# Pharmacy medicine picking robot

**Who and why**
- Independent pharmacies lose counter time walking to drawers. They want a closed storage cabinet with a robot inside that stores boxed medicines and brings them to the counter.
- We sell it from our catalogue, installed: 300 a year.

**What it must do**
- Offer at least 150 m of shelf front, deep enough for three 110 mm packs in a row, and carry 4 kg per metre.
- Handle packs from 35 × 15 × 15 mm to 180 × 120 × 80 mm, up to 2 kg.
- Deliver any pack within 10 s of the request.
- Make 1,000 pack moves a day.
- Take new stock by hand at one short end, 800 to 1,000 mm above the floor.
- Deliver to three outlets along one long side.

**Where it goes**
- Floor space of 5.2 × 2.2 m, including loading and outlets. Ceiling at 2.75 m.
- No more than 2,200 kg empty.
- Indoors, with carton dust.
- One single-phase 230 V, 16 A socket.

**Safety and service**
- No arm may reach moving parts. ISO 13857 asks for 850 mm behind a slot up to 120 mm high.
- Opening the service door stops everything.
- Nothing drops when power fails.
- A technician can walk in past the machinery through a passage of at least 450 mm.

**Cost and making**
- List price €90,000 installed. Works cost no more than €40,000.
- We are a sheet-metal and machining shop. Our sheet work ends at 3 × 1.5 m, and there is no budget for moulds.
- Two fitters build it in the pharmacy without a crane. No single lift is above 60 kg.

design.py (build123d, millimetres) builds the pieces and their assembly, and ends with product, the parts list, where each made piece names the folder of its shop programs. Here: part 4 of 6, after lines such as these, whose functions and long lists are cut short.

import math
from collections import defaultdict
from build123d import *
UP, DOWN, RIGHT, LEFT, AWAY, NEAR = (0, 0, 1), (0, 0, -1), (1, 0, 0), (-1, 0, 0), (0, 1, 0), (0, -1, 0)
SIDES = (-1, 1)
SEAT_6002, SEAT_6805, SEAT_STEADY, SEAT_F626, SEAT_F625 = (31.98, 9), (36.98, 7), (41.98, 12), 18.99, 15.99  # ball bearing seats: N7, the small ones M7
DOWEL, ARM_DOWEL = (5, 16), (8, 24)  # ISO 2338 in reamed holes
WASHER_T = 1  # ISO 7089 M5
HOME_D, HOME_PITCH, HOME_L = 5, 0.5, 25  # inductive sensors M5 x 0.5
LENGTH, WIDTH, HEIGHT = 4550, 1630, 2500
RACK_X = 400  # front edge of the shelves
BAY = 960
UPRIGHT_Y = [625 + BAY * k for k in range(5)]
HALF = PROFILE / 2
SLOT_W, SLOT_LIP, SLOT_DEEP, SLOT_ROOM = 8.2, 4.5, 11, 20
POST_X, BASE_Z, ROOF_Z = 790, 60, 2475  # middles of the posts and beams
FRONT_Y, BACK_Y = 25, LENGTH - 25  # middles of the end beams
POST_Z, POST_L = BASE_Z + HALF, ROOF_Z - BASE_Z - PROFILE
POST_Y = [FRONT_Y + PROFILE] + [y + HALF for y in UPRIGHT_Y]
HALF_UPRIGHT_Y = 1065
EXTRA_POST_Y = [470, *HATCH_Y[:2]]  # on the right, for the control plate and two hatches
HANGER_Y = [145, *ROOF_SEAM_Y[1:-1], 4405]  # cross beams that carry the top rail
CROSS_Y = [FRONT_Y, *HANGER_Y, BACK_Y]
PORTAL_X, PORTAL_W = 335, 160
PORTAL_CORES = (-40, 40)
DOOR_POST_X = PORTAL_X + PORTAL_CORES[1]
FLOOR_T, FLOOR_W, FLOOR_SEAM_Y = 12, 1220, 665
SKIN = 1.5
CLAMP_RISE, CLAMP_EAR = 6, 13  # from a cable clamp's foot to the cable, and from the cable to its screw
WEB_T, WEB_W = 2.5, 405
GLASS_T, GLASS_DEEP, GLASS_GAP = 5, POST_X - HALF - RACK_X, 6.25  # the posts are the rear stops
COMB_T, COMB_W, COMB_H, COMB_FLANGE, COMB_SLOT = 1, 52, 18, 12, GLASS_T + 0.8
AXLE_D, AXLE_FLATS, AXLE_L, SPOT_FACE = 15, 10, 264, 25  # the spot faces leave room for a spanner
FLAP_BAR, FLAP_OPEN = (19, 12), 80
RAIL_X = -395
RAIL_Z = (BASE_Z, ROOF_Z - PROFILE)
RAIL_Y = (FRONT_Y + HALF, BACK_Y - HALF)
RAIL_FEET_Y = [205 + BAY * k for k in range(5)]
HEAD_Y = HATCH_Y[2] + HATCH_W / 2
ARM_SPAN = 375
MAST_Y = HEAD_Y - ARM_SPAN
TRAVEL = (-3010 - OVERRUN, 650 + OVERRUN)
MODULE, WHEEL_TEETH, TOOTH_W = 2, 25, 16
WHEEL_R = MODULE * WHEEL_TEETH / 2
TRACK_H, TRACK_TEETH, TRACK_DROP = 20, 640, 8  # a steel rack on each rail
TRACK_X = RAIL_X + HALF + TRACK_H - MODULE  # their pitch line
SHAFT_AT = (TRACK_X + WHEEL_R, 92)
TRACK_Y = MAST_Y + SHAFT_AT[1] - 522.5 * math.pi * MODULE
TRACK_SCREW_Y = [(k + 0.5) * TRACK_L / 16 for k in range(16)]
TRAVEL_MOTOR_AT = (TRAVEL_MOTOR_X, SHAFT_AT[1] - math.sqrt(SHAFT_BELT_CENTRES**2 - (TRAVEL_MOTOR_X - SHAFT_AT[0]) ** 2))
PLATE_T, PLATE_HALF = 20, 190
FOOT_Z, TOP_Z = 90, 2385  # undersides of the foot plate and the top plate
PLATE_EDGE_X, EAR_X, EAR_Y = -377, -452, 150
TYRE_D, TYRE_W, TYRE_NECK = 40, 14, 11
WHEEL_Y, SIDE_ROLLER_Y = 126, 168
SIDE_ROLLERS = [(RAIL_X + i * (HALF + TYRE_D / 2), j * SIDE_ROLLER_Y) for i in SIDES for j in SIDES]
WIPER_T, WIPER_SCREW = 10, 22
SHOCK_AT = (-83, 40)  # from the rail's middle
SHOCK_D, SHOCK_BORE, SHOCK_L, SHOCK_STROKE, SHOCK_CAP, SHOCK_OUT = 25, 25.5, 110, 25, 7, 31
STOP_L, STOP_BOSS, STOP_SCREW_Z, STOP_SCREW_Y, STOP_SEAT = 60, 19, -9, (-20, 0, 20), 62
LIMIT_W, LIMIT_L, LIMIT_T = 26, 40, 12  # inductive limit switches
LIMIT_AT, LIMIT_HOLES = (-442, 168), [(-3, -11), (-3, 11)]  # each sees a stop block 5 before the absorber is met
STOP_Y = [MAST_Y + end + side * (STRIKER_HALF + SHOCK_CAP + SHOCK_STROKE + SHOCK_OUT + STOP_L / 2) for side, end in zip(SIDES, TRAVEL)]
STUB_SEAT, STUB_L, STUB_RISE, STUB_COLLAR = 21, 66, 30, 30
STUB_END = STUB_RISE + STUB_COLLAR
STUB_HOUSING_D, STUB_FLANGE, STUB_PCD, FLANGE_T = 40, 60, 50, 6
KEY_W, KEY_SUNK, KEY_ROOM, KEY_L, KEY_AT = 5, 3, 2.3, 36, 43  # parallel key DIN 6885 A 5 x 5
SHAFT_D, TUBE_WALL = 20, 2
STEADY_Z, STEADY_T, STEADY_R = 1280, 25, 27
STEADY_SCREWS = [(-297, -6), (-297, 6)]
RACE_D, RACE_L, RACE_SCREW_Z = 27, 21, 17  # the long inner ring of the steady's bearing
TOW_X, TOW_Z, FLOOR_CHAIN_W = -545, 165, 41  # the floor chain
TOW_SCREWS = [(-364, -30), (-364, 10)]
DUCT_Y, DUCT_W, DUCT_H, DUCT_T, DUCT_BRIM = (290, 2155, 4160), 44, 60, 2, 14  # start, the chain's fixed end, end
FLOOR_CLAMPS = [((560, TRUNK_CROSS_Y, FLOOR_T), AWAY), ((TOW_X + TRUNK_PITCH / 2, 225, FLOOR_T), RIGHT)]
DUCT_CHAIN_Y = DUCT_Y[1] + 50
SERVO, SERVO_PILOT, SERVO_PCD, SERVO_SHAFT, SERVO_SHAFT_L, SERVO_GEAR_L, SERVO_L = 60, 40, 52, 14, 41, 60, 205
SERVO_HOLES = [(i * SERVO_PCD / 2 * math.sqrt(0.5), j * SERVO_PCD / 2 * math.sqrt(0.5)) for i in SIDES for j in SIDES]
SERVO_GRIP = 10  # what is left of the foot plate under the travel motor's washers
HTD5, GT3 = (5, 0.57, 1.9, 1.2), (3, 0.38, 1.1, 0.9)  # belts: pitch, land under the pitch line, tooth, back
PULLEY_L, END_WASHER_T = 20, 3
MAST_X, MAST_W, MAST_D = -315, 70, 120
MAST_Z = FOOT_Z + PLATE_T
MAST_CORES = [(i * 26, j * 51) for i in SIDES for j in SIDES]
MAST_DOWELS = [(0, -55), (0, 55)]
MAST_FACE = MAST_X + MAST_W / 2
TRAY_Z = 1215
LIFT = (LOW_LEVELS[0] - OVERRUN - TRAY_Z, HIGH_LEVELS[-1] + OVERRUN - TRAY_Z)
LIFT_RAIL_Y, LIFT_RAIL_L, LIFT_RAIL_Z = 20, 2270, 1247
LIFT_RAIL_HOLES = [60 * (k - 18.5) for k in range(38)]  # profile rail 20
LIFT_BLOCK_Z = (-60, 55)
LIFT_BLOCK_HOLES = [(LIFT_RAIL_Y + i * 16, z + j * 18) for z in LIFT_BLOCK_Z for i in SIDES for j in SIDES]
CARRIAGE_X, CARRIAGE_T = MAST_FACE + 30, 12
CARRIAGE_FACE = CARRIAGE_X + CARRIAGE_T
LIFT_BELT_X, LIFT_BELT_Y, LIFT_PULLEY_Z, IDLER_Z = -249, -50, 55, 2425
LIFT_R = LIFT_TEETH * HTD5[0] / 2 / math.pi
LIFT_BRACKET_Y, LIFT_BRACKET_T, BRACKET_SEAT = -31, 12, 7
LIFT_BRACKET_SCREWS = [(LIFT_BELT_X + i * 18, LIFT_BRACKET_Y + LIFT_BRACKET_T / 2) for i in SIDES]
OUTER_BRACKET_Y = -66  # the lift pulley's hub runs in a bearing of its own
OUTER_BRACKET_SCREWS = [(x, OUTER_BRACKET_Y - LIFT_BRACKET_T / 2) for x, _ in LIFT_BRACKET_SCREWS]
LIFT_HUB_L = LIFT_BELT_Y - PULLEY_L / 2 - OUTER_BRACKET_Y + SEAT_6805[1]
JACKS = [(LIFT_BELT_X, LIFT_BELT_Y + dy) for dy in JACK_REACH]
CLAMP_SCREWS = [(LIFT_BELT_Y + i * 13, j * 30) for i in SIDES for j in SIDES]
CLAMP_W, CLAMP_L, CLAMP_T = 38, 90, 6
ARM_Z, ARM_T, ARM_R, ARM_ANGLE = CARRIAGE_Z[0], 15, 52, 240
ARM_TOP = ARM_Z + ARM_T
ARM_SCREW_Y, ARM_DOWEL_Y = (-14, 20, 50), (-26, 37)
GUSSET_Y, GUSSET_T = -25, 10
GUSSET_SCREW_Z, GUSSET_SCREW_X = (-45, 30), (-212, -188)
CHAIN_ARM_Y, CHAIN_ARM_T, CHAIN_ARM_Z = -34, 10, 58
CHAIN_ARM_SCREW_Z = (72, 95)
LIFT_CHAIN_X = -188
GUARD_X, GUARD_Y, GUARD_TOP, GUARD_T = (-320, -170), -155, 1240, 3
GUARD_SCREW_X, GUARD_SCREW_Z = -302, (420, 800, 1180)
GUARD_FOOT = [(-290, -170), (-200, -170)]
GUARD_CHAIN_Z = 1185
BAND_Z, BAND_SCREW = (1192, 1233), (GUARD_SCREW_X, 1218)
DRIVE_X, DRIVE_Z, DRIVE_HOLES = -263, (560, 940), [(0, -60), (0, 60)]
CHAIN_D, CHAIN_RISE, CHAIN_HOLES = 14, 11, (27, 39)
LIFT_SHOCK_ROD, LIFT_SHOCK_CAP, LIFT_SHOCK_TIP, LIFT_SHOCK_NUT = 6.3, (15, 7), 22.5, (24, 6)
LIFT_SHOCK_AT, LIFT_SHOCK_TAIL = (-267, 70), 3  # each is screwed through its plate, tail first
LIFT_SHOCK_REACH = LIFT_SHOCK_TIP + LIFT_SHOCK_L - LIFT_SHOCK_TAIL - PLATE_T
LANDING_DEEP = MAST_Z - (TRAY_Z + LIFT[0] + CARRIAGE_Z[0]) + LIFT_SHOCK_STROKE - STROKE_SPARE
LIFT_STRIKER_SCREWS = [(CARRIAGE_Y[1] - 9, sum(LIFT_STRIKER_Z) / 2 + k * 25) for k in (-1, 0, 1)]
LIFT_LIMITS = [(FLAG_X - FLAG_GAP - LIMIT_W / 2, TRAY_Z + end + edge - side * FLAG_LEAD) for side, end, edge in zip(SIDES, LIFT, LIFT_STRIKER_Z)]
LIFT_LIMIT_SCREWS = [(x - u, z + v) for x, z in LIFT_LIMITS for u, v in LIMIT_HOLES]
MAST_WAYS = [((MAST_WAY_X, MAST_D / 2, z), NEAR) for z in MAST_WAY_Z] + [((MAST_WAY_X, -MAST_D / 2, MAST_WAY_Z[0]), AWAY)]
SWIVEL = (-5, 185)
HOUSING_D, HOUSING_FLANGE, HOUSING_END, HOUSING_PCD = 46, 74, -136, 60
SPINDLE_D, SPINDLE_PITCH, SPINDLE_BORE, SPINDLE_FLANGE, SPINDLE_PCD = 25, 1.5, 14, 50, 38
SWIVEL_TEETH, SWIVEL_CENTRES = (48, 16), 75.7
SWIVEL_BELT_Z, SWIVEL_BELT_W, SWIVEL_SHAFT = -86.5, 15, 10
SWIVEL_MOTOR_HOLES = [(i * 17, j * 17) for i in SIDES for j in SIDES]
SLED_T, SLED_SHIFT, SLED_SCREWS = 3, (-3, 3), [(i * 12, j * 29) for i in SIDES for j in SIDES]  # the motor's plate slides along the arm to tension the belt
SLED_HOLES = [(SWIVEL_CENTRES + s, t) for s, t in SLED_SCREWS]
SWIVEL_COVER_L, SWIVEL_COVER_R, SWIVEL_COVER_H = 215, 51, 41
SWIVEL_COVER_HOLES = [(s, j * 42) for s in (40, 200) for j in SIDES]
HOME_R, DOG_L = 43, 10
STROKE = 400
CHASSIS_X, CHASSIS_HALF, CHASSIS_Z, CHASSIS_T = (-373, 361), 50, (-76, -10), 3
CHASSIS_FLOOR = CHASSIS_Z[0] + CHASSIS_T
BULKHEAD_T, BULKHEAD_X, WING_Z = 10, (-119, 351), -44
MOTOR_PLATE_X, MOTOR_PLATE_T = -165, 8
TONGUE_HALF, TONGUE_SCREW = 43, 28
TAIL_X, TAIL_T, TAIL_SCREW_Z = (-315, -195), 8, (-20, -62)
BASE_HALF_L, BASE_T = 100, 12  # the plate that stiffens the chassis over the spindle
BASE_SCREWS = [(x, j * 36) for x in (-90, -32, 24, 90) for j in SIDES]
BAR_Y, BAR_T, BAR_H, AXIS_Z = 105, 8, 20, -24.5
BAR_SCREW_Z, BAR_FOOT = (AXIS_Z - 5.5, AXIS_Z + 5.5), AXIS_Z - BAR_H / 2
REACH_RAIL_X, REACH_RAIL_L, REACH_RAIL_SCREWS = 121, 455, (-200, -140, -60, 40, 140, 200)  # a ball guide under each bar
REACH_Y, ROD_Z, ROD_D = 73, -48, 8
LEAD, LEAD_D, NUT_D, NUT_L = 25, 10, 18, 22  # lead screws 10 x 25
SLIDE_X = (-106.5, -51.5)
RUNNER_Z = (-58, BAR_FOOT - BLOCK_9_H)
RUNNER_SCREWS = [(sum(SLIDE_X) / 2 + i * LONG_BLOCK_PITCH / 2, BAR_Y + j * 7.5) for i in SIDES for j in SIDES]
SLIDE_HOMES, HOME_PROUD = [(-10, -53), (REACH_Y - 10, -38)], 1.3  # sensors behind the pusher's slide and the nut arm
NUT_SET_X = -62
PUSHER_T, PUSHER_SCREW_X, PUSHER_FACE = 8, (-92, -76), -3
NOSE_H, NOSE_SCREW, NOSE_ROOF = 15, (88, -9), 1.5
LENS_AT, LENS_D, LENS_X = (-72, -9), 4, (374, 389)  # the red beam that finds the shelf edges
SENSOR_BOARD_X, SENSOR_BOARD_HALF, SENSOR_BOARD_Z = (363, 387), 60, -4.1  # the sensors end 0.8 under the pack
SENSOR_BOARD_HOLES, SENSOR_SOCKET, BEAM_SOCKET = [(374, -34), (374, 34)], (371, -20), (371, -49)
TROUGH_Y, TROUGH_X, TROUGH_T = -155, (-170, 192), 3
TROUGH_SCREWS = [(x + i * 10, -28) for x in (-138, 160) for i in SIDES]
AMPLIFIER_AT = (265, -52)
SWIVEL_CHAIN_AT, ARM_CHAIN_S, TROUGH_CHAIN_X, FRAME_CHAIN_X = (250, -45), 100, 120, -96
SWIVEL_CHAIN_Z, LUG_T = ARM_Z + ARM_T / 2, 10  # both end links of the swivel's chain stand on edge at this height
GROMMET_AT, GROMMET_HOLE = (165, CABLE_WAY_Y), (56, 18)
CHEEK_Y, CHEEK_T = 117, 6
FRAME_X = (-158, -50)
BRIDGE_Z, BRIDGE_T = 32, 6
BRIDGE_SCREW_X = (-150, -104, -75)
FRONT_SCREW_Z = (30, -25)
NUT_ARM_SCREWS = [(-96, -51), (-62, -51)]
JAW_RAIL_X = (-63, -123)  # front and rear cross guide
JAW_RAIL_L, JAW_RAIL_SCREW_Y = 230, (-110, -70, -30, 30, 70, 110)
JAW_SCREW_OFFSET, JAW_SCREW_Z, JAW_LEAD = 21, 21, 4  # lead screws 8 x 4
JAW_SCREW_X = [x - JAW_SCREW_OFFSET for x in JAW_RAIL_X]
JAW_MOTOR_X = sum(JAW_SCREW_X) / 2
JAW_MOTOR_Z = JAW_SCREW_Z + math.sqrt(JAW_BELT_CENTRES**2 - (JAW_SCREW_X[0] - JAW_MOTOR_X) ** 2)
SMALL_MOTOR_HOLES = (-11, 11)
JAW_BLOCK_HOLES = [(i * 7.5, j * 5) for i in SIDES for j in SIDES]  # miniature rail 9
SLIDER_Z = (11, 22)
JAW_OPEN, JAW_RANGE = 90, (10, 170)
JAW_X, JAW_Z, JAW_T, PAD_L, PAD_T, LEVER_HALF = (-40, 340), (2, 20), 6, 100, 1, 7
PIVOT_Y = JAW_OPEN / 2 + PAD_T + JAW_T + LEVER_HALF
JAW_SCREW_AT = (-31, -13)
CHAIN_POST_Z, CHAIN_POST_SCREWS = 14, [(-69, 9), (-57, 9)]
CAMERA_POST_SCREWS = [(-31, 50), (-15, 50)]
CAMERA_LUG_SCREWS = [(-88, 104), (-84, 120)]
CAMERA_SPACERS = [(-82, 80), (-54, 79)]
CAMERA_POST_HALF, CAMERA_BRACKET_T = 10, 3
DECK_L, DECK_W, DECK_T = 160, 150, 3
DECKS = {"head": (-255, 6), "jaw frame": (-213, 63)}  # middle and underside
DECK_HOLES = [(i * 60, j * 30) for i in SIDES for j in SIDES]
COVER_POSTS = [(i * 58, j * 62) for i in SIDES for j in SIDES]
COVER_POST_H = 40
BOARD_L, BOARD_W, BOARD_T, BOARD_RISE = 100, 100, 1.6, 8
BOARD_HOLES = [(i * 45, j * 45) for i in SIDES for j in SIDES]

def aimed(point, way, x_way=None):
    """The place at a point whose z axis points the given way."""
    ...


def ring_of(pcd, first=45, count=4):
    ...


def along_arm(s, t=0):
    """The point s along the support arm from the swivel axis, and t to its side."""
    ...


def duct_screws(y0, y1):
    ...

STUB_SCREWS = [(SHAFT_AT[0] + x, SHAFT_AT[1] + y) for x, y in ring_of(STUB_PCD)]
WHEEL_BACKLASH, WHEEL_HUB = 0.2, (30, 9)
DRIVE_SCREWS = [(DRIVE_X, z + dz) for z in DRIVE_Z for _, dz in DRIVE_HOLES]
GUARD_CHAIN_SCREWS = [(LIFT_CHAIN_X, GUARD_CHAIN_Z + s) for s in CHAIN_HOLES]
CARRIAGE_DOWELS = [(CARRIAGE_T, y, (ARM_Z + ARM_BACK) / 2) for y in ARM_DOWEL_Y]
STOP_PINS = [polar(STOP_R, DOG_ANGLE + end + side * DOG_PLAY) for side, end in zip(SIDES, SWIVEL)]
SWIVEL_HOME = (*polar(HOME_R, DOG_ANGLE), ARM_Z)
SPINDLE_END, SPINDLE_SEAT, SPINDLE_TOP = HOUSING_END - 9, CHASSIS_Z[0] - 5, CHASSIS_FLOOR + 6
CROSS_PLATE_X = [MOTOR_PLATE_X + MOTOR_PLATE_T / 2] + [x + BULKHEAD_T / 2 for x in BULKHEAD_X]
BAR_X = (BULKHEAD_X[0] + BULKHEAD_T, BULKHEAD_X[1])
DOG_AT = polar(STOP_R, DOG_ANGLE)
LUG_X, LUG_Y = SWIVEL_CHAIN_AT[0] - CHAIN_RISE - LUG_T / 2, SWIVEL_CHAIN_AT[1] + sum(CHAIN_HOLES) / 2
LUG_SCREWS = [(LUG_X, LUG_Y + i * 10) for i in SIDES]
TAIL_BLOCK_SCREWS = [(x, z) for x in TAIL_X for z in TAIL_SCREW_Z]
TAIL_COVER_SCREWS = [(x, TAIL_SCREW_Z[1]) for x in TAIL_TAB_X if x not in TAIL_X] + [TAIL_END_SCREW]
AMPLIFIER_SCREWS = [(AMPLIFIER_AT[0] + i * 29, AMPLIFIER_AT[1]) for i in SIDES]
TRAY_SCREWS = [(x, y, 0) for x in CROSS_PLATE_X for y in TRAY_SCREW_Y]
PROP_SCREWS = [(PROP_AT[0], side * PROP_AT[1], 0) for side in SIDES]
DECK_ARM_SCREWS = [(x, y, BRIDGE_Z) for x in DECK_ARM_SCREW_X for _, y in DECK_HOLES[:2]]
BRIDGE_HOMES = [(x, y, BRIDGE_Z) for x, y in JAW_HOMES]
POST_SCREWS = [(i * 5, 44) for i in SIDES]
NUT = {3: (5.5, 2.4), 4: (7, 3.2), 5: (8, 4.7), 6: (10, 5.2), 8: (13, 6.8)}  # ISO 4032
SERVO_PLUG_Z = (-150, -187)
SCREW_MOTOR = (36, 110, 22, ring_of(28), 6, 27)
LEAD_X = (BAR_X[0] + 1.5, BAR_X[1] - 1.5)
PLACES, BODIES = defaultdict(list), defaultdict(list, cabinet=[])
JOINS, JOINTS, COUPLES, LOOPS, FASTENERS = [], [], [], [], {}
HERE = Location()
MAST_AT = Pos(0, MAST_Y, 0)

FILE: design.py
CARRIAGE_AT = Pos(0, MAST_Y, TRAY_Z)
HEAD_AT = Pos(0, HEAD_Y, TRAY_Z)


def fastener(title, standard):
    def named(d, length):
        FASTENERS[f"{title} M{d}x{length}"] = {"bought": f"{standard} M{d}x{length}"}
        return f"{title} M{d}x{length}"
    return named


cap, button, sunk = fastener("Cap screw", "ISO4762"), fastener("Button screw", "ISO7380"), fastener("Sunk screw", "ISO10642")
grub, bolt, threaded_rod = fastener("Set screw", "ISO4026"), fastener("Hexagon screw", "ISO4017"), fastener("Stud", "ROD")


def against(way):
    return tuple(-v for v in way)


def shifted(point, way, distance):
    return tuple(p + w * distance for p, w in zip(point, way))


class Bench:
    """A group under assembly: it notes each copy's place, its body and the way it comes from."""

    def __init__(self, name, origin=HERE, body="cabinet"):
        self.name, self.origin, self.body, self.steps = name, origin, body, []

    def point(self, point):
        return [round(v, 3) for v in (self.origin * Pos(*point)).position]

    def way(self, way):
        return [round(v, 6) for v in (self.origin * Pos(*way)).position - self.origin.position]

    def copy(self, piece, place=HERE, body=None):
        PLACES[piece].append(self.origin * place)
        BODIES[body or self.body].append(f"{piece}-{len(PLACES[piece])}")
        return f"{piece}-{len(PLACES[piece])}"

    def step(self, names, come, travel):
        self.steps.append({"put": names, "from": self.way(come), "travel": travel})
        return names

    def put(self, piece, place=HERE, come=UP, travel=60, body=None):
        return self.step([self.copy(piece, place, body)], come, travel)[0]

    def put_all(self, piece, places, come=UP, travel=60, body=None):
        return self.step([self.copy(piece, place, body) for place in places], come, travel)

    def unit(self, fixed, moving, body, place, come, travel=60):
        """The two parts of a bought unit go in together."""
        return self.step([self.copy(fixed, place), self.copy(moving, place, body)], come, travel)

    def lay(self, belt, place):
        self.steps.append({"put": [self.copy(belt, place)], "in_place": "wound"})
        return self.steps[-1]["put"][0]

    def by_way_of(self, *moves):
        """The last step's way in takes several moves, counted from its place outward."""
        self.steps[-1] = {"put": self.steps[-1]["put"], "path": [self.way(move) for move in moves]}

    def by_the_aisle(self, x, *moves):
        """The last step's pieces stand at x. These moves free them; the rest of their way is the aisle's middle and the doorway."""
        self.by_way_of(*moves, (-x - sum(move[0] for move in moves), 0, 0), (0, -LENGTH, 0))

    def screw(self, piece, points, way, body=None, room=3):
        places = [aimed(p, against(way), UP if way[0] and way[1] else None) for p in points]
        return self.put_all(piece, places, against(way), float(piece.rpartition("x")[2]) + room, body)

    def slot_nuts(self, points, way, along):
        """Hammer nuts behind points on a profile's face: each goes in lengthwise and turns a quarter."""
        for point in points:
            at = shifted(point, way, SLOT_LIP)
            self.put("Hammer nut", aimed(at, against(way), along), against(way), 12)
            self.steps[-1]["turn"] = {"at": self.point(at), "axis": self.way(way), "angle": -90}

    def bolt_on(self, piece, place, way, upright=(), level=(), thick=SKIN, travel=60, aisle_from=None):
        """A sheet on the frame, with screws in upright and in level slots."""
        self.slot_nuts(upright, way, UP)
        self.slot_nuts(level, way, RIGHT if way[1] else AWAY)
        name = self.mount(piece, against(way), travel) if isinstance(piece, Bench) else self.put(piece, place, against(way), travel)
        if aisle_from:
            self.by_the_aisle(aisle_from)
        self.screw(button(6, 12 if thick < 3 else 14), [shifted(p, way, -thick) for p in [*upright, *level]], way, room=travel)
        return name

    def dowels(self, holder, points, way, piece="Dowel", length=DOWEL[1]):
        """Pressed into the holder for half their length; they stand out the given way."""
        join("press", holder, *self.put_all(piece, [aimed(shifted(p, way, -length / 2), way) for p in points], way, length))

    def home_sensor(self, face, look, wall):
        """Screwed in from behind until it switches, then locked by a nut that lies so far behind its face."""
        self.put("Home sensor", aimed(face, look), against(look), wall + 2)
        self.put("Sensor nut", aimed(shifted(face, look, -wall), against(look)), against(look), HOME_L - wall + 1)

    def chain_end(self, point, normal, tail, piece="Chain end"):
        self.put(piece, aimed(point, normal, tail), normal, 25)
        self.screw(button(3, 6), [shifted(shifted(point, tail, s), normal, 2) for s in CHAIN_HOLES], against(normal))

    def mount(self, group, come, travel):
        self.steps.append({"group": group.name, "steps": group.steps})
        self.step(["@" + group.name], come, travel)

    def joint(self, name, kind, at, axis, on=None, moves=None, **more):
        JOINTS.append({"name": name, "type": kind, "on": on or self.body, "moves": moves or name, "at": self.point(at), "axis": self.way(axis), **more})


def join(kind, piece, *others):
    JOINS.extend([piece, other, kind] for other in others)


def couple(follows, drive, between, ratio=None, **how):
    COUPLES.append({"follows": follows, "drive": drive, "between": between, **({"ratio": ratio} if ratio else {}), **how})


def placed(place, points):
    return [tuple((place * Pos(*p)).position) for p in points]


JOINT_SCREW, SEAT = cap(8, 50), HALF - SLOT_DEEP
POSTS = [(side * POST_X, y) for side in SIDES for y in POST_Y] + [(POST_X, y) for y in EXTRA_POST_Y]
END_POSTS = [(side * DOOR_POST_X, FRONT_Y) for side in SIDES] + [(side * PORTAL_X + x, BACK_Y) for side in SIDES for x in PORTAL_CORES]


def set_feet(site, piece, points):
    for x, y in points:
        foot = Bench(f"foot at {x}, {y}")
        foot.put(piece, Pos(x, y))
        foot.put("Nut M8", Pos(x, y, BASE_Z - HALF - NUT[8][1]), UP, 90)
        site.mount(foot, DOWN, 70)


def build_rail(piece, z, out):
    """With its rack, stop blocks and shock absorbers."""
    rail, inward = Bench(piece.lower(), Pos(RAIL_X, 0, z)), (0, 0, -out)
    rail.put(piece)
    rail.put("Travel rack", Pos(TRACK_X - RAIL_X, TRACK_Y, out * TRACK_DROP), RIGHT)
    holes = [(-HALF, TRACK_Y + y, out * TRACK_DROP) for y in TRACK_SCREW_Y]
    rail.put_all("Washer M5", [aimed(p, LEFT) for p in holes], LEFT, 15)
    rail.screw(cap(5, 50), [shifted(p, LEFT, WASHER_T) for p in holes], RIGHT)
    for side, y in zip(SIDES, STOP_Y):
        rail.put("Stop block", aimed((0, y, 0), inward), LEFT)
        rail.screw(cap(8, 80), [(-HALF - STOP_SEAT, y + dy, -out * STOP_SCREW_Z) for dy in STOP_SCREW_Y], RIGHT)
        on_axis = lambda look, reach: aimed((SHOCK_AT[0], y + look * reach, -out * SHOCK_AT[1]), (0, look, 0))
        rail.put("Shock absorber", on_axis(-side, STOP_L / 2 + SHOCK_OUT), (0, -side, 0), SHOCK_L)
        for look in SIDES:
            rail.put("Absorber nut", on_axis(look, STOP_L / 2), (0, look, 0), 70)
    return rail

def build_base(site):
    site.steps += build_rail("Floor rail", RAIL_Z[0], -1).steps
    for y, way in ((FRONT_Y, AWAY), (BACK_Y, NEAR)):
        site.put("Sill", Pos(0, y, BASE_Z), against(way))
        site.screw(JOINT_SCREW, [(RAIL_X, y - way[1] * SEAT, BASE_Z)], way)
    for side in SIDES:
        site.put("Long beam", Pos(side * POST_X, 0, BASE_Z), (side, 0, 0))
        site.screw(JOINT_SCREW, [(side * (POST_X + SEAT), y, BASE_Z) for y in (FRONT_Y, BACK_Y)], (-side, 0, 0))
    site.put_all("Post", [Pos(x, y, POST_Z) for x, y in POSTS + END_POSTS[:2]])
    site.put_all("Portal post", [Pos(side * PORTAL_X, BACK_Y, POST_Z) for side in SIDES])
    site.screw(JOINT_SCREW, [(x, y, BASE_Z - SEAT) for x, y in END_POSTS], UP)
    set_feet(site, "Post foot", POSTS)
    set_feet(site, "Rail foot", [(RAIL_X, y) for y in RAIL_FEET_Y])
    site.put("Front floor panel", Pos(0, RAIL_Y[0]), DOWN)
    for k in range(4):
        site.put("Floor panel", Pos(0, FLOOR_SEAM_Y + k * BAY), DOWN)
    for piece, y0, y1 in zip(("Glide duct", "Chain duct"), DUCT_Y, DUCT_Y[1:]):
        site.put(piece, Pos(TOW_X, 0, FLOOR_T))
        site.screw("Tapping screw 2.9x9.5", [(TOW_X + x, y, FLOOR_T + DUCT_T) for x, y in duct_screws(y0, y1)], DOWN)
    site.put("Floor chain end", aimed((TOW_X, DUCT_CHAIN_Y, FLOOR_T + DUCT_T), UP, NEAR))
    site.screw("Tapping screw 2.9x9.5", [(TOW_X, DUCT_CHAIN_Y - s, FLOOR_T + DUCT_T + 2) for s in CHAIN_HOLES], DOWN)
    site.put_all("Trunk clamp", [aimed(point, UP, ear) for point, ear in FLOOR_CLAMPS])
    site.screw("Tapping screw 3.9x13", [shifted(shifted(point, ear, CLAMP_EAR), UP, 2) for point, ear in FLOOR_CLAMPS], DOWN)


def build_roof_frame(site):
    for side in SIDES:
        site.put("Long beam", Pos(side * POST_X, 0, ROOF_Z))
    site.screw(JOINT_SCREW, [(x, y, ROOF_Z + SEAT) for x, y in POSTS], DOWN)
    site.put_all("Cross beam", [Pos(0, y, ROOF_Z) for y in CROSS_Y])
    for side in SIDES:
        site.screw(JOINT_SCREW, [(side * (POST_X + SEAT), y, ROOF_Z) for y in CROSS_Y], (-side, 0, 0))
    site.mount(build_rail("Top rail", RAIL_Z[1], 1), DOWN, 60)
    site.by_the_aisle(RAIL_X, (0, 0, -60))
    site.screw(JOINT_SCREW, [(x, y, ROOF_Z + SEAT) for x, y in END_POSTS + [(RAIL_X, y) for y in HANGER_Y]], DOWN)


def fit_roller(bench, point, way):
    name = f"roller {len(PLACES['Roller tyre']) + 1}"
    bench.unit("Roller stud", "Roller tyre", name, aimed(point, way), way, 20)
    bench.joint(name, "hinge", shifted(point, way, TYRE_NECK + TYRE_W / 2), way)


def fit_servo(bench, name, point, way, grip, washer=0):
    """Gives the pulley's place on its shaft."""
    place = aimed(point, way, RIGHT)
    plugs = [bench.copy("Servo plug", place * aimed((SERVO / 2 + 0.2, 0, z), RIGHT)) for z in SERVO_PLUG_Z]
    bench.step([bench.copy("Servo gear motor", place), bench.copy("Servo shaft", place, name), *plugs], against(way), 60)
    if washer:
        bench.put_all("Washer M5", [place * Pos(x, y, grip) for x, y in SERVO_HOLES], way, 15)
    bench.screw(cap(5, 20), placed(place, [(x, y, grip + washer) for x, y in SERVO_HOLES]), against(way))
    bench.joint(name, "hinge", point, way)
    return place * Pos(Z=SERVO_SHAFT_L - PULLEY_L)


def retain_pulley(bench, name, place, way, hub=0):
    bench.put("End washer", place * Pos(Z=PULLEY_L + hub), way, 10, name)
    bench.screw(button(5, round(12 + hub)), placed(place, [(0, 0, PULLEY_L + hub + END_WASHER_T)]), against(way), name)


PLATE_ENDS = ((MAST_Z, DOWN), (TOP_Z, UP))


def fit_stub(bench, end_z, way):
    """The stub shaft in its housing, from the mast's side of a plate. Each bearing is pressed by a sleeve that bears on both rings."""
    place, spindle = aimed((*SHAFT_AT, end_z), against(way)), Bench(f"stub at {end_z}", MAST_AT, "mast")
    stub = spindle.put("Stub shaft", place, body="travel shaft")
    rings = [spindle.unit("Bearing 6002 outer", "Bearing 6002 inner", "travel shaft", place * Pos(Z=STUB_RISE - SEAT_6002[1]), way, 100)]
    housing = spindle.put("Stub housing", place, way, 100)
    rings.append(spindle.unit("Bearing 6002 outer", "Bearing 6002 inner", "travel shaft", place * Pos(Z=-PLATE_T), way))
    for outer, inner in rings:
        join("press", outer, housing)
        join("press", stub, inner)
    bench.mount(spindle, against(way), 80)
    bench.screw(cap(4, 16), [(x, y, end_z - way[2] * FLANGE_T) for x, y in STUB_SCREWS], way)
    bench.put("Shaft key", place * Pos(SERVO_SHAFT / 2 - KEY_SUNK, 0, -KEY_AT), RIGHT, 10, "travel shaft")
    if way == DOWN:
        bench.put("Travel pulley", place * Pos(Z=-STUB_SEAT - PULLEY_L), way, 50, "travel shaft")
    bench.put("Toothed wheel", place * Pos(Z=-STUB_L), way, 30, "travel shaft")
    bench.screw(grub(4, 6), placed(place, [(SERVO_SHAFT / 2 + 8, 0, TOOTH_W + WHEEL_HUB[1] / 2 - STUB_L)]), LEFT, "travel shaft")
    return stub


def fit_lift_absorber(bench, end_z, look):
    """Screwed into the bare plate, set to height by the flats on its tail, and locked."""
    face = aimed((*LIFT_SHOCK_AT, end_z), look)
    bench.put("Lift shock absorber", face * Pos(Z=LIFT_SHOCK_REACH - LIFT_SHOCK_TIP), look)
    bench.put("Lift absorber nut", face, look, LIFT_SHOCK_REACH + 3)


def build_mast():
    mast = Bench("mast", MAST_AT, "mast")
    mast.joint("travel", "slide", (RAIL_X, 0, RAIL_Z[0]), AWAY, "cabinet", "mast", range=TRAVEL)
    mast.joint("travel shaft", "hinge", (*SHAFT_AT, MAST_Z), UP)
    mast.put("Foot plate", Pos(Z=MAST_Z))
    fit_lift_absorber(mast, MAST_Z, UP)
    column = Bench("dowelled mast", MAST_AT, "mast")
    profile = column.put("Mast", Pos(MAST_X, 0, MAST_Z))
    for end_z, way in PLATE_ENDS:
        column.dowels(profile, [(MAST_X + x, y, end_z) for x, y in MAST_DOWELS], way)
    mast.mount(column, UP, 60)
    mast.screw(cap(8, 30), [(MAST_X + x, y, FOOT_Z + 9) for x, y in MAST_CORES], UP)

    drive = Bench("lift drive", MAST_AT, "mast")
    drive.put("Lift motor bracket", Pos(LIFT_BELT_X, LIFT_BRACKET_Y, LIFT_PULLEY_Z))
    on_shaft = fit_servo(drive, "lift motor", (LIFT_BELT_X, LIFT_BRACKET_Y + LIFT_BRACKET_T, LIFT_PULLEY_Z), NEAR, LIFT_BRACKET_T)
    mast.mount(drive, DOWN, 60)
    mast.screw(cap(6, 14), [(x, y, MAST_Z - LANDING_DEEP - BRACKET_SEAT) for x, y in LIFT_BRACKET_SCREWS], DOWN)
    support = Bench("lift bearing", MAST_AT, "mast")
    bracket = support.put("Lift bearing bracket", Pos(LIFT_BELT_X, OUTER_BRACKET_Y, LIFT_PULLEY_Z))
    outer, inner = support.unit("Bearing 6805 outer", "Bearing 6805 inner", "lift motor", aimed((LIFT_BELT_X, OUTER_BRACKET_Y, LIFT_PULLEY_Z), NEAR), AWAY)
    join("press", outer, bracket)
    join("press", inner, support.put("Lift pulley", on_shaft, AWAY, 22, "lift motor"))  # an anvil backs the inner ring through the bracket's bore
    mast.mount(support, NEAR, 25)
    retain_pulley(mast, "lift motor", on_shaft, NEAR, LIFT_HUB_L)
    mast.screw(cap(6, 20), [(x, y, MAST_Z - BRACKET_SEAT) for x, y in OUTER_BRACKET_SCREWS], DOWN)

    lower = fit_stub(mast, MAST_Z, DOWN)
    on_shaft = fit_servo(mast, "travel motor", (*TRAVEL_MOTOR_AT, MAST_Z), DOWN, SERVO_GRIP, WASHER_T)
    pulley = mast.put("Travel pulley", on_shaft, DOWN, 22, "travel motor")
    retain_pulley(mast, "travel motor", on_shaft, DOWN)
    heading = math.degrees(math.atan2(SHAFT_AT[1] - TRAVEL_MOTOR_AT[1], SHAFT_AT[0] - TRAVEL_MOTOR_AT[0]))
    belt = mast.lay("Shaft belt", Pos(*TRAVEL_MOTOR_AT, MAST_Z - STUB_SEAT - PULLEY_L / 2) * Rot(Z=heading))
    couple("travel shaft", "travel", ["Toothed wheel-1", "Travel rack-1"], math.degrees(1 / WHEEL_R))
    couple("travel motor", "travel shaft", [pulley, "Travel pulley-1"], belt=belt)
    for side in SIDES:
        fit_roller(mast, (PLATE_EDGE_X, side * WHEEL_Y, FOOT_Z + PLATE_T / 2), LEFT)
    for side in SIDES:
        place = Pos(LIMIT_AT[0], side * LIMIT_AT[1], MAST_Z)
        mast.put("Limit switch", place)
        mast.screw(button(4, 20), placed(place, [(x, y, LIMIT_T) for x, y in LIMIT_HOLES]), DOWN)
    mast.put("Tow bracket")
    mast.screw(button(6, 12), [(x, y, MAST_Z + GUARD_T) for x, y in TOW_SCREWS], DOWN)
    mast.chain_end((TOW_X, 25, TOW_Z - CHAIN_RISE), UP, NEAR, "Floor chain end")

    join("clamp", mast.put("Shaft coupling", Pos(*SHAFT_AT, MAST_Z + STUB_END), body="travel shaft"), lower, mast.put("Coupling shaft", Pos(*SHAFT_AT, MAST_Z + STUB_END + 1), body="travel shaft"))
    steady = Bench("shaft steady", MAST_AT, "mast")
    holder = steady.put("Shaft steady", Pos(Z=STEADY_Z))
    x, y, z = *SHAFT_AT, STEADY_Z + STEADY_T / 2 - SEAT_STEADY[1]
    join("press", steady.unit("Steady bearing outer", "Steady bearing inner", "travel shaft", Pos(x, y, z), UP)[0], holder)
    mast.mount(steady, UP, 1150)
    mast.screw(cap(5, 40), [(u, y, STEADY_Z + v) for u, v in STEADY_SCREWS], NEAR)
    for out in (LEFT, AWAY):
        mast.screw(grub(4, 4), [shifted((x, y, z + RACE_SCREW_Z), out, SHAFT_D / 2 + 4)], against(out), "travel shaft")
    coupling = mast.put("Shaft coupling", Pos(*SHAFT_AT, TOP_Z - STUB_END), body="travel shaft")
    mast.put_all("Limit switch", [aimed((x, MAST_D / 2, z), AWAY, LEFT) for x, z in LIFT_LIMITS])
    mast.screw(button(4, 20), [(x, MAST_D / 2 + LIMIT_T, z) for x, z in LIFT_LIMIT_SCREWS], NEAR)
    for point, way in MAST_WAYS:
        join("snap", mast.put("Mast grommet", aimed(point, against(way)), against(way), 15), profile)

    on_mast = lambda z: aimed((MAST_FACE, LIFT_RAIL_Y, z), RIGHT, UP)
    mast.put("Lift rail", on_mast(LIFT_RAIL_Z), RIGHT)
    mast.screw(cap(5, 20), [(MAST_FACE + 9, LIFT_RAIL_Y, LIFT_RAIL_Z + z) for z in LIFT_RAIL_HOLES], LEFT)
    for z in LIFT_BLOCK_Z:
        mast.put("Lift block", on_mast(TRAY_Z + z), UP, 1300, "carriage")

    top = Bench("top carriage", MAST_AT, "mast")
    top.put("Top plate", Pos(Z=TOP_Z))
    fit_lift_absorber(top, TOP_Z, DOWN)
    join("clamp", coupling, "Coupling shaft-1", fit_stub(top, TOP_Z, UP))
    idler = Bench("idler", MAST_AT, "mast")
    axle = idler.put("Idler axle", aimed((LIFT_BELT_X, LIFT_BELT_Y, IDLER_Z), NEAR))
    join("press", axle, idler.unit("Idler sleeve", "Idler wheel", "lift idler", aimed((LIFT_BELT_X, LIFT_BELT_Y + PULLEY_L / 2, IDLER_Z), NEAR), NEAR)[0])
    top.screw(threaded_rod(6, 50), [(x, y, TOP_Z + 60) for x, y in JACKS], DOWN)
    for z in (TOP_Z + PLATE_T, IDLER_Z - AXLE_FLATS / 2 - NUT[6][1]):
        top.put_all("Nut M6", [Pos(x, y, z) for x, y in JACKS])
    top.mount(idler, UP, 45)
    top.put_all("Nut M6", [Pos(x, y, IDLER_Z + AXLE_FLATS / 2) for x, y in JACKS])
    top.joint("lift idler", "hinge", (LIFT_BELT_X, LIFT_BELT_Y, IDLER_Z), NEAR)
    mast.mount(top, UP, 60)
    mast.screw(cap(8, 30), [(MAST_X + x, y, TOP_Z + PLATE_T - 9) for x, y in MAST_CORES], DOWN)
    for end_z, way in PLATE_ENDS:
        for x, y in SIDE_ROLLERS[2:]:
            fit_roller(mast, (x, y, end_z + way[2] * PLATE_T), way)

    lift = Bench("lift", CARRIAGE_AT, "carriage")
    lift.joint("lift", "slide", (MAST_FACE + 10, LIFT_RAIL_Y, 0), UP, "mast", "carriage", range=LIFT)
    lift.mount(build_carriage(), RIGHT, 60)
    lift.screw(cap(5, 12), [(CARRIAGE_FACE - 5.5, y, z) for y, z in LIFT_BLOCK_HOLES], LEFT)
    lift.put("Toothed plate", Pos(X=CARRIAGE_FACE), NEAR)
    belt = lift.lay("Lift belt", aimed((LIFT_BELT_X, LIFT_BELT_Y, LIFT_PULLEY_Z - TRAY_Z), NEAR, UP))
    BODIES["mast"].append(BODIES["carriage"].pop())
    back = LIFT_BELT_X + LIFT_R + HTD5[3]
    lift.put("Belt clamp", Pos(X=back), NEAR)
    lift.screw(cap(5, 25), [(back + CLAMP_T, y, z) for y, z in CLAMP_SCREWS], LEFT)
    couple("lift motor", "lift", ["Lift pulley-1", "Belt clamp-1"], math.degrees(1 / LIFT_R), belt=belt)
    couple("lift idler", "lift motor", ["Idler wheel-1", "Lift pulley-1"], belt=belt)
    mast.steps += lift.steps

    guard = Bench("mast frame", MAST_AT, "mast")
    guard.put("Mast frame")
    guard.put_all("Servo drive", [aimed((DRIVE_X, GUARD_Y + GUARD_T, z), AWAY) for z in DRIVE_Z], AWAY, 45)
    guard.screw(button(4, 8), [(x, GUARD_Y, z) for x, z in DRIVE_SCREWS], AWAY)
    guard.put("Frame band", come=NEAR)
    guard.put("Chain end", aimed((LIFT_CHAIN_X, GUARD_Y + GUARD_T, GUARD_CHAIN_Z), AWAY, UP), AWAY, 25)
    guard.screw(button(3, 10), [(x, GUARD_Y - SKIN, z) for x, z in (*GUARD_CHAIN_SCREWS, BAND_SCREW)], AWAY)
    guard.put_all("Nut M3", [aimed((x, GUARD_Y + GUARD_T + 2, z), AWAY) for x, z in GUARD_CHAIN_SCREWS], AWAY, 10)
    mast.mount(guard, NEAR, 150)
    mast.screw(cap(5, 12), [(GUARD_SCREW_X, -MAST_D / 2 - GUARD_T, z) for z in GUARD_SCREW_Z], AWAY)
    mast.screw(button(6, 12), [(x, y, MAST_Z + GUARD_T) for x, y in GUARD_FOOT], DOWN)
    return mast


def mount_mast(site):
    """It comes down between two cross beams and sideways onto both rails; then the outer rollers shut it in."""
    site.mount(build_mast(), UP, 40)
    site.by_way_of((240, 0, 0), (0, -300, 0), (0, 0, HEIGHT))
    guides = Bench("guides", MAST_AT, "mast")
    for end_z, way in PLATE_ENDS:
        for side, (x, y) in zip(SIDES, SIDE_ROLLERS):
            z, over_rail = end_z + way[2] * PLATE_T / 2, (0, 0, -80 * way[2])
            fit_roller(guides, (x, y, end_z + way[2] * PLATE_T), way)
            if way == DOWN:
                guides.by_the_aisle(x, (0, 0, -20), (-10, 0, 0), (0, side * 150, 0), over_rail)
            guides.put("Wiper", aimed((RAIL_X, side * PLATE_HALF, z), against(way), (-side * way[2], 0, 0)))
            guides.by_the_aisle(RAIL_X, (0, side * 60, 0), over_rail)
            guides.screw(cap(5, 16), [(RAIL_X + i * WIPER_SCREW, side * (PLATE_HALF + WIPER_T - 5.5), z) for i in SIDES], (0, -side, 0))
            guides.by_the_aisle(RAIL_X, (0, side * 60, 0), over_rail)
    site.steps += guides.steps


def build_carriage():
    lift = Bench("lift carriage", CARRIAGE_AT, "carriage")
    lift.put("Lift carriage", Pos(X=CARRIAGE_X))
    lift.put("Lift striker", come=LEFT)
    lift.screw(cap(6, 20), [(CARRIAGE_FACE, y, z) for y, z in LIFT_STRIKER_SCREWS], LEFT)
    beam = Bench("dowelled arm", CARRIAGE_AT, "carriage")
    beam.dowels(beam.put("Support arm", Pos(Y=ARM_SPAN)), placed(Pos(X=CARRIAGE_X), CARRIAGE_DOWELS), LEFT, "Arm dowel", ARM_DOWEL[1])
    lift.mount(beam, RIGHT, 60)
    lift.screw(cap(5, 20), [(CARRIAGE_X + 5.5, y, ARM_Z + ARM_T / 2) for y in ARM_SCREW_Y], RIGHT)
    lift.put("Gusset", come=RIGHT)
    lift.put("Chain arm", come=RIGHT)
    lift.screw(cap(5, 16), [(CARRIAGE_X + 5.5, GUSSET_Y, z) for z in GUSSET_SCREW_Z] + [(CARRIAGE_X + 5.5, CHAIN_ARM_Y, z) for z in CHAIN_ARM_SCREW_Z], RIGHT)
    lift.screw(cap(5, 20), [(x, GUSSET_Y, ARM_Z + 15.5) for x in GUSSET_SCREW_X], UP)
    lift.chain_end((LIFT_CHAIN_X, CHAIN_ARM_Y - CHAIN_ARM_T / 2, CHAIN_ARM_Z), NEAR, UP)

    arm = Bench("swivel drive", HEAD_AT, "carriage")
    housing = arm.put("Swivel housing", come=DOWN)
    arm.screw(cap(4, 16), [(x, y, ARM_Z - 6) for x, y in ring_of(HOUSING_PCD, ARM_ANGLE + 45)], UP)
    for z, come in ((ARM_TOP, UP), (HOUSING_END, DOWN)):
        if come == DOWN:
            arm.put("Bearing spacer", Pos(Z=HOUSING_END + SEAT_6805[1]), DOWN, body="head")
        join("press", housing, arm.unit("Bearing 6805 outer", "Bearing 6805 inner", "head", aimed((0, 0, z), against(come)), come)[0])
    join("press", "Support arm-1", *arm.put_all("Stop pin", [Pos(x, y, ARM_TOP - 12) for x, y in STOP_PINS]))
    arm.home_sensor(shifted(SWIVEL_HOME, UP, ARM_T + 3), UP, ARM_T + 3)
    drive, sled = Bench("swivel motor", HEAD_AT, "carriage"), Pos(*along_arm(SWIVEL_CENTRES), ARM_Z) * Rot(Z=ARM_ANGLE)
    drive.unit("Swivel gear motor", "Swivel motor shaft", "swivel motor", sled * Pos(Z=-SLED_T), UP)
    drive.put("Motor sled", sled)
    drive.screw(sunk(4, 10), placed(sled, SWIVEL_MOTOR_HOLES), DOWN)
    fit_hub_pulley(drive, "Swivel pinion", sled * Pos(Z=SWIVEL_BELT_Z - (SWIVEL_BELT_W + 3) / 2 - ARM_Z), SWIVEL_SHAFT, UP, "swivel motor")
    drive.joint("swivel motor", "hinge", (*along_arm(SWIVEL_CENTRES), ARM_Z), UP)
    arm.mount(drive, DOWN, 60)
    arm.screw(button(4, 12), [(*along_arm(*p), ARM_Z - SLED_T) for p in SLED_HOLES], UP)
    arm.chain_end((*along_arm(ARM_CHAIN_S, ARM_R), SWIVEL_CHAIN_Z), (*along_arm(0, 1), 0), (*along_arm(-1), 0))
    lift.steps += arm.steps
    return lift


def fit_hub_pulley(bench, piece, place, bore, come, body):
    name = bench.put(piece, place, come, 22, body)
    top, foot = placed(place, [(bore / 2 + 4.5, 0, -3.5), (bore / 2 + 3.5, 0, -3.5)])
    bench.screw(grub(3, 5), [top], tuple(round(b - a, 6) for a, b in zip(top, foot)), body)
    return name


def fit_board(bench, place, up):
    bench.put_all("Board standoff", [place * Pos(x, y) for x, y in BOARD_HOLES], up, 10)
    bench.put("Motor board", place * Pos(Z=BOARD_RISE), up, 10)
    bench.screw(button(3, 6), placed(place, [(x, y, BOARD_RISE + BOARD_T) for x, y in BOARD_HOLES]), against(up))


def fit_board_box(bench):
    x, z = DECKS[bench.body]
    top = Pos(x, 0, z + DECK_T)
    bench.put("Board deck", Pos(x, 0, z))
    bench.screw(button(3, 8), placed(top, DECK_HOLES), DOWN)
    fit_board(bench, top, UP)
    bench.put_all("Cover standoff", [top * Pos(*p) for p in COVER_POSTS])
    bench.put("Board cover", top)
    bench.screw(button(3, 6), placed(top, [(u, v, COVER_POST_H + SKIN) for u, v in COVER_POSTS]), DOWN)


SCREW_AXES = {"pusher": 0, "reach": REACH_Y}


def fit_bulkhead(head, x, way):
    """The bulkhead's outer face looks the given way."""
    end = Bench(f"bulkhead at {x}", HEAD_AT, "head")
    plate = end.put("Bulkhead", aimed((x, 0, 0), UP, way))
    for k, (name, y) in enumerate(SCREW_AXES.items(), 1):
        outer, inner = end.unit("Bearing F626 outer", "Bearing F626 inner", f"{name} screw", aimed((LEAD_X[way[0] > 0], y, AXIS_Z), way), against(way))
        join("press", outer, plate)
        join("press", inner, f"Lead screw-{k}")
    if way == LEFT:
        for y, z in SLIDE_HOMES:
            end.home_sensor((BAR_X[0] + HOME_PROUD, y, z), RIGHT, BULKHEAD_T + HOME_PROUD)
    head.mount(end, RIGHT if way == RIGHT else UP, 80)
    head.screw(button(4, 10), [(x, i * TONGUE_SCREW, CHASSIS_Z[0]) for i in SIDES], UP)


def screw_bar_ends(head, x, way):
    head.screw(cap(4, 16), [(x + way[0] * 0.5, y, z) for y, z in [(0, ROD_Z)] + [(i * BAR_Y, z) for i in SIDES for z in BAR_SCREW_Z]], against(way))

def build_head():
    head = Bench("head", HEAD_AT, "head")
    head.joint("swivel", "hinge", (0, 0, ARM_TOP), UP, "carriage", "head", range=SWIVEL)
    head.joint("reach", "slide", (0, 0, AXIS_Z), RIGHT, moves="jaw frame", range=(0, STROKE), after={"flap 3": FLAP_OPEN})
    head.joint("pusher", "slide", (0, 0, ROD_Z), RIGHT, range=(0, STROKE))
    head.put("Chassis")
    head.put("Head base", Pos(Z=CHASSIS_FLOOR))
    head.screw(sunk(4, 12), [(x, y, CHASSIS_Z[0]) for x, y in BASE_SCREWS], UP)
    head.put("Swivel spindle", come=DOWN)
    head.put("Swivel wheel", Pos(Z=SPINDLE_SEAT), DOWN, 70)
    head.screw(cap(4, 25), [(x, y, CHASSIS_FLOOR + BASE_T - 4.5) for x, y in ring_of(SPINDLE_PCD)], DOWN)
    head.put("Stop sleeve", Pos(*DOG_AT, CHASSIS_Z[0] - DOG_L), DOWN)
    head.screw(cap(5, 25), [(*DOG_AT, CHASSIS_Z[0] - DOG_L)], UP)
    join("snap", head.put("Grommet", Pos(*GROMMET_AT, CHASSIS_Z[0]), DOWN, 10), "Chassis-1")
    head.put("Chain lug", come=DOWN)
    head.screw(button(4, 10), [(x, y, CHASSIS_FLOOR) for x, y in LUG_SCREWS], DOWN)
    head.chain_end((LUG_X + LUG_T / 2, SWIVEL_CHAIN_AT[1], SWIVEL_CHAIN_Z), RIGHT, AWAY)
    head.put("Sensor amplifier", aimed((AMPLIFIER_AT[0], -CHASSIS_HALF, AMPLIFIER_AT[1]), NEAR), NEAR)
    head.screw(button(3, 16), [(x, -CHASSIS_HALF - 12, z) for x, z in AMPLIFIER_SCREWS], AWAY)
    head.put("Chain trough", come=DOWN)
    head.screw(button(3, 6), [(x, y, CHASSIS_Z[0] - TROUGH_T) for x, y in TROUGH_SCREWS], UP)
    head.chain_end((TROUGH_CHAIN_X, TROUGH_Y, CHASSIS_Z[0]), UP, RIGHT)

    fit_bulkhead(head, CROSS_PLATE_X[1], LEFT)
    for side in SIDES:
        guide, y = Bench(f"guide at {side * BAR_Y}", HEAD_AT, "head"), side * BAR_Y
        guide.put("Guide bar", Pos(Y=y))
        guide.put("Reach rail", aimed((REACH_RAIL_X, y, BAR_FOOT), DOWN), DOWN)
        guide.screw(cap(3, 8), [(REACH_RAIL_X + x, y, BAR_FOOT - 3) for x in REACH_RAIL_SCREWS], UP)
        guide.put("Reach block", aimed((sum(SLIDE_X) / 2, y, BAR_FOOT), DOWN), LEFT, body="jaw frame")
        head.mount(guide, UP, 60)
    head.put("Guide rod", Pos(Z=ROD_Z), RIGHT, 20)
    screw_bar_ends(head, CROSS_PLATE_X[1], LEFT)
    for (name, y), piece, body in zip(SCREW_AXES.items(), ("Pusher slide", "Nut arm"), ("pusher", "jaw frame")):
        drive = Bench(f"{name} screw", HEAD_AT, body)
        holder = drive.put(piece)
        nut = drive.put("Lead nut", aimed((SLIDE_X[1], y, AXIS_Z), LEFT), RIGHT)
        drive.screw(grub(4, 8), [(NUT_SET_X, y - 14, AXIS_Z)], AWAY)
        if body == "pusher":
            join("press", holder, drive.put("Rod bush", aimed((SLIDE_X[0], 0, ROD_Z), RIGHT), LEFT), drive.put("Rod bush", aimed((SLIDE_X[1], 0, ROD_Z), LEFT), RIGHT))
        screw = drive.put("Lead screw", aimed((LEAD_X[0], y, AXIS_Z), RIGHT), RIGHT, 100, f"{name} screw")
        head.mount(drive, RIGHT, 520)
        head.joint(f"{name} screw", "hinge", (LEAD_X[0], y, AXIS_Z), RIGHT)
        couple(f"{name} screw", name, [screw, nut], -360 / LEAD, unit=True)
    head.put("Runner", come=DOWN, travel=12, body="jaw frame")
    head.screw(cap(3, 16), [(x, side * y, RUNNER_Z[0]) for x, y in RUNNER_SCREWS for side in SIDES], UP, "jaw frame")
    fit_bulkhead(head, CROSS_PLATE_X[2], RIGHT)  # before the motors, while an anvil reaches the lead screws' rear ends
    screw_bar_ends(head, CROSS_PLATE_X[2], RIGHT)

    motors = Bench("screw motors", HEAD_AT, "head")
    motors.put("Motor plate", Pos(X=CROSS_PLATE_X[0]))
    for k, (name, y) in enumerate(SCREW_AXES.items(), 1):
        _, shaft = motors.unit("Screw gear motor", "Screw motor shaft", f"{name} screw", aimed((MOTOR_PLATE_X, y, AXIS_Z), RIGHT), LEFT)
        motors.screw(cap(3, 14), [(MOTOR_PLATE_X + MOTOR_PLATE_T, y + u, AXIS_Z + v) for u, v in SCREW_MOTOR[3]], LEFT)
        join("clamp", motors.put("Screw coupling", aimed((-136, y, AXIS_Z), RIGHT), RIGHT, body=f"{name} screw"), shaft, f"Lead screw-{k}")
    head.mount(motors, LEFT, 16)
    head.by_way_of((-16, 0, 0), (0, 0, 90))
    head.screw(button(4, 10), [(CROSS_PLATE_X[0], i * TONGUE_SCREW, CHASSIS_Z[0]) for i in SIDES], UP)
    for x in TAIL_X[::-1]:
        head.put("Tail block", Pos(X=x), LEFT, 200)
    for side in SIDES:
        face, inward = side * (CHASSIS_HALF + SKIN), (0, -side, 0)
        head.put("Tail cover", Pos(Y=face - side * SKIN / 2), LEFT, 200)
        head.screw(button(4, 12), [(x, face, z) for x, z in TAIL_BLOCK_SCREWS if (x, side, z) != (TAIL_X[1], 1, TAIL_SCREW_Z[0])], inward)
        head.screw(button(3, 6), [(x, face, z) for x, z in TAIL_COVER_SCREWS], inward)
    fit_board_box(head)

    head.put_all("Tray block", [Pos(x, y) * Rot(Z=180 * (y < 0)) for x, y, _ in PROP_SCREWS])
    head.put("Tray")
    head.screw(sunk(3, 10), TRAY_SCREWS + PROP_SCREWS, DOWN)
    head.put("Pusher", body="pusher")
    head.screw(button(3, 20), [(x, 0, 10) for x in PUSHER_SCREW_X], DOWN, "pusher")
    head.mount(build_jaw_frame(), RIGHT, 680)
    for side in SIDES:
        head.screw(cap(4, 16), [(x, side * (CHEEK_Y + CHEEK_T), z) for x, z in NUT_ARM_SCREWS], (0, -side, 0), "jaw frame")

    nose = Bench("sensor nose", HEAD_AT, "head")
    nose.put("Nose")
    nose.put("Sensor board", Pos(Z=SENSOR_BOARD_Z), DOWN)
    nose.screw(sunk(3, 8), [(x, y, 0) for x, y in SENSOR_BOARD_HOLES], DOWN)
    nose.put_all("Nut M3", [aimed((x, y, SENSOR_BOARD_Z), DOWN) for x, y in SENSOR_BOARD_HOLES], DOWN, 15)
    join("glue", nose.put("Beam lens", aimed((LENS_X[0], *LENS_AT), RIGHT), RIGHT, 25), "Nose-1")
    head.mount(nose, RIGHT, 60)
    head.screw(cap(3, 16), [(CHASSIS_X[1] + 10, i * NOSE_SCREW[0], NOSE_SCREW[1]) for i in SIDES], LEFT)
    return head


def build_jaw_frame():
    frame = Bench("jaw frame", HEAD_AT, "jaw frame")
    frame.put("Bridge")
    frame.put_all("Deck arm", [Pos(Y=y) for _, y in DECK_HOLES[:2]])
    frame.screw(sunk(3, 12), DECK_ARM_SCREWS, UP)
    for face in BRIDGE_HOMES:
        frame.home_sensor(face, DOWN, BRIDGE_T)
    travel = [(gap - JAW_OPEN) / 2 for gap in JAW_RANGE]
    for pair, x, screw_x, driven in zip(("front", "rear"), JAW_RAIL_X, JAW_SCREW_X, SIDES):
        frame.put("Jaw rail", aimed((x, 0, BRIDGE_Z), DOWN, AWAY), DOWN)
        frame.screw(cap(3, 8), [(x, y, BRIDGE_Z - 3) for y in JAW_RAIL_SCREW_Y], UP)
        screw = frame.put("Jaw screw", aimed((screw_x, 0, JAW_SCREW_Z), (0, driven, 0), DOWN), DOWN, body=f"{pair} jaw screw")
        frame.joint(f"{pair} jaw screw", "hinge", (screw_x, 0, JAW_SCREW_Z), AWAY)
        for side, name in zip(SIDES[::-1], (f"{pair} grip", f"{pair} grip, near carriage")):
            y, out = side * PIVOT_Y, (0, side, 0)
            carriage = Bench(name, HEAD_AT, name)
            carriage.put("Jaw carriage", Pos(x, y))
            thrust = out if pair == "front" else against(out)  # a grip presses each carriage on its nut's flange
            nut = carriage.put("Jaw nut", aimed(shifted((screw_x, y, JAW_SCREW_Z), thrust, -10), thrust), thrust)
            carriage.screw(grub(3, 6), [(screw_x - 11, y, JAW_SCREW_Z)], RIGHT)
            carriage.put("Jaw block", aimed((x, y, BRIDGE_Z), DOWN, AWAY))
            carriage.screw(cap(3, 8), [(x + u, y + v, SLIDER_Z[0] + 5.5) for u, v in JAW_BLOCK_HOLES], UP)
            frame.mount(carriage, out, 110)
            frame.joint(name, "slide", (x, y, BRIDGE_Z - 5), out, range=travel)
            if side > 0:
                couple(f"{pair} jaw screw", name, [screw, nut], -360 / JAW_LEAD, unit=True)
            else:
                couple(name, f"{pair} jaw screw", [nut, screw], -JAW_LEAD / 360, unit=True)

    for side, pair, screw_x in zip(SIDES, ("front", "rear"), JAW_SCREW_X):
        out, face = (0, side, 0), side * (CHEEK_Y + CHEEK_T)
        cheek = Bench(f"cheek with {pair} motor", HEAD_AT, "jaw frame")
        plate = cheek.put("Cheek", Pos(Y=side * (CHEEK_Y + CHEEK_T / 2)))
        for k, (name, x) in enumerate(zip(("front", "rear"), JAW_SCREW_X), 1):
            outer, inner = cheek.unit("Bearing F625 outer", "Bearing F625 inner", f"{name} jaw screw", aimed((x, side * (CHEEK_Y - 1), JAW_SCREW_Z), out), against(out))
            join("press", outer, plate)
            join("press", inner, f"Jaw screw-{k}")
        cheek.step([cheek.copy("Jaw gear motor", aimed((JAW_MOTOR_X, side * CHEEK_Y, JAW_MOTOR_Z), out)),
                    cheek.copy("Jaw motor shaft", aimed((JAW_MOTOR_X, side * CHEEK_Y, JAW_MOTOR_Z), out, UP), f"{pair} jaw motor")], against(out), 40)
        cheek.screw(button(3, 12), [(JAW_MOTOR_X + dx, face, JAW_MOTOR_Z) for dx in SMALL_MOTOR_HOLES], against(out))
        if side < 0:
            cheek.put("Chain post", come=out)
            cheek.screw(button(3, 12), [(x, -CHEEK_Y, z) for x, z in CHAIN_POST_SCREWS], out)
        frame.mount(cheek, out, 130)
        frame.screw(button(3, 12), [(x, face, BRIDGE_Z + BRIDGE_T / 2) for x in BRIDGE_SCREW_X], against(out))
        frame.joint(f"{pair} jaw motor", "hinge", (JAW_MOTOR_X, face, JAW_MOTOR_Z), AWAY)
        y = face + side * 12
        pulleys = [fit_hub_pulley(frame, "Jaw pulley", aimed((x, y, z), against(out), flat), 5, out, f"{pair} jaw {body}")
                   for x, z, flat, body in ((JAW_MOTOR_X, JAW_MOTOR_Z, UP, "motor"), (screw_x, JAW_SCREW_Z, DOWN, "screw"))]
        belt = frame.lay("Jaw belt", aimed((JAW_MOTOR_X, y - side * 4.5, JAW_MOTOR_Z), out, (screw_x - JAW_MOTOR_X, 0, JAW_SCREW_Z - JAW_MOTOR_Z)))
        couple(f"{pair} jaw motor", f"{pair} jaw screw", pulleys, belt=belt)

    for side, name, which in zip(SIDES, ("near jaw", "far jaw"), (", near carriage", "")):
        y, inward = side * PIVOT_Y, (0, -side, 0)
        jaw = Bench(name, HEAD_AT, name)
        jaw.put("Jaw lever", Pos(Y=y))
        place = Pos(0, y - side * LEVER_HALF, sum(JAW_Z) / 2) * Rot(X=90 + 90 * side)
        join("glue", jaw.put("Jaw", place, inward), jaw.put("Jaw pad", place, inward))
        jaw.screw(sunk(3, 12), placed(place, [(x, JAW_T, 0) for x in JAW_SCREW_AT]), against(inward))
        frame.mount(jaw, DOWN, 80)
        for x, pair in zip(JAW_RAIL_X, ("front", "rear")):
            frame.put("Jaw pin", aimed((x, y, SLIDER_Z[0]), DOWN), DOWN, 20, f"{pair} grip{which}")
        jaw.joint(name, "hinge", (JAW_RAIL_X[0], y, 8), UP, f"front grip{which}", range=(-5, 5))
        LOOPS.append({"between": [name, f"rear grip{which}"], "type": "slot", "at": jaw.point((JAW_RAIL_X[1], y, 8)), "axis": UP, "along": RIGHT})

    front = Bench("front plate", HEAD_AT, "jaw frame")
    front.put("Front plate", Pos(X=FRAME_X[1]))
    front.put("Camera post", come=RIGHT)
    front.screw(button(3, 12), [(FRAME_X[1], y, z) for y, z in POST_SCREWS], RIGHT)
    for side in SIDES:
        front.put("Camera bracket", Pos(Y=side * (CAMERA_POST_HALF + CAMERA_BRACKET_T / 2)), (0, side, 0))
        if side < 0:
            front.put("Camera", come=RIGHT)
            front.put_all("Bracket spacer", [aimed((x, -CAMERA_POST_HALF, z), AWAY) for x, z in CAMERA_SPACERS], AWAY)
        front.screw(button(4, 10), [(x, side * (CAMERA_POST_HALF + CAMERA_BRACKET_T), z) for x, z in CAMERA_POST_SCREWS + CAMERA_SPACERS + CAMERA_LUG_SCREWS], (0, -side, 0))
    frame.mount(front, UP, 120)
    frame.screw(button(3, 12), [(FRAME_X[1] + CHEEK_T, i * (CHEEK_Y + CHEEK_T / 2), z) for i in SIDES for z in FRONT_SCREW_Z], LEFT)
    frame.chain_end((FRAME_CHAIN_X, TROUGH_Y, CHAIN_POST_Z), UP, RIGHT)
    fit_board_box(frame)
    return frame


def mount_head(site):
    swivel = Bench("swivel", HEAD_AT, "carriage")
    couple("swivel motor", "swivel", ["Swivel pinion-1", "Swivel wheel-1"], belt=swivel.lay("Swivel belt", Pos(Z=SWIVEL_BELT_Z) * Rot(Z=ARM_ANGLE)))
    swivel.mount(build_head(), UP, 200)
    swivel.by_way_of((0, 0, 1115), (30, 0, 0), (0, 150, 0), (0, 0, 400))  # lowered between two cross beams
    swivel.put("Spindle shim", Pos(Z=HOUSING_END - 1), DOWN, body="head")
    swivel.put("Lock nut", Pos(Z=HOUSING_END - 8), DOWN, body="head")
    swivel.put("Swivel cover", Pos(Z=ARM_Z) * Rot(Z=ARM_ANGLE), DOWN)
    swivel.screw(cap(4, 16), [(*along_arm(*p), ARM_Z - 4) for p in SWIVEL_COVER_HOLES], UP, room=SWIVEL_COVER_H)
    site.steps += swivel.steps


UPRIGHTS = {"Lower": [(-1, y) for y in UPRIGHT_Y], "Tall": [(1, y) for y in UPRIGHT_Y if y != UPRIGHT_Y[3]], "Base": [(1, UPRIGHT_Y[3])],
            "Upper": [(-1, y) for y in UPRIGHT_Y], "Top": [(1, HALF_UPRIGHT_Y), (1, UPRIGHT_Y[3])]}


def upright_at(side, y):
    return Pos(side * RACK_X, y - WEB_T / 2) * Rot(Z=90 - 90 * side)


def fit_supports(bench, piece, holder, side, y, look, xs, z_range):
    z = (sum(z_range) + COMB_SLOT) / 2 - GLASS_T
    places = [aimed((side * (RACK_X + x), y, z), (0, 0, side * look), (side, 0, 0)) for x in xs]
    join("weld", holder, *bench.put_all(piece, places, (0, look, 0)))  # spot welds along the flange
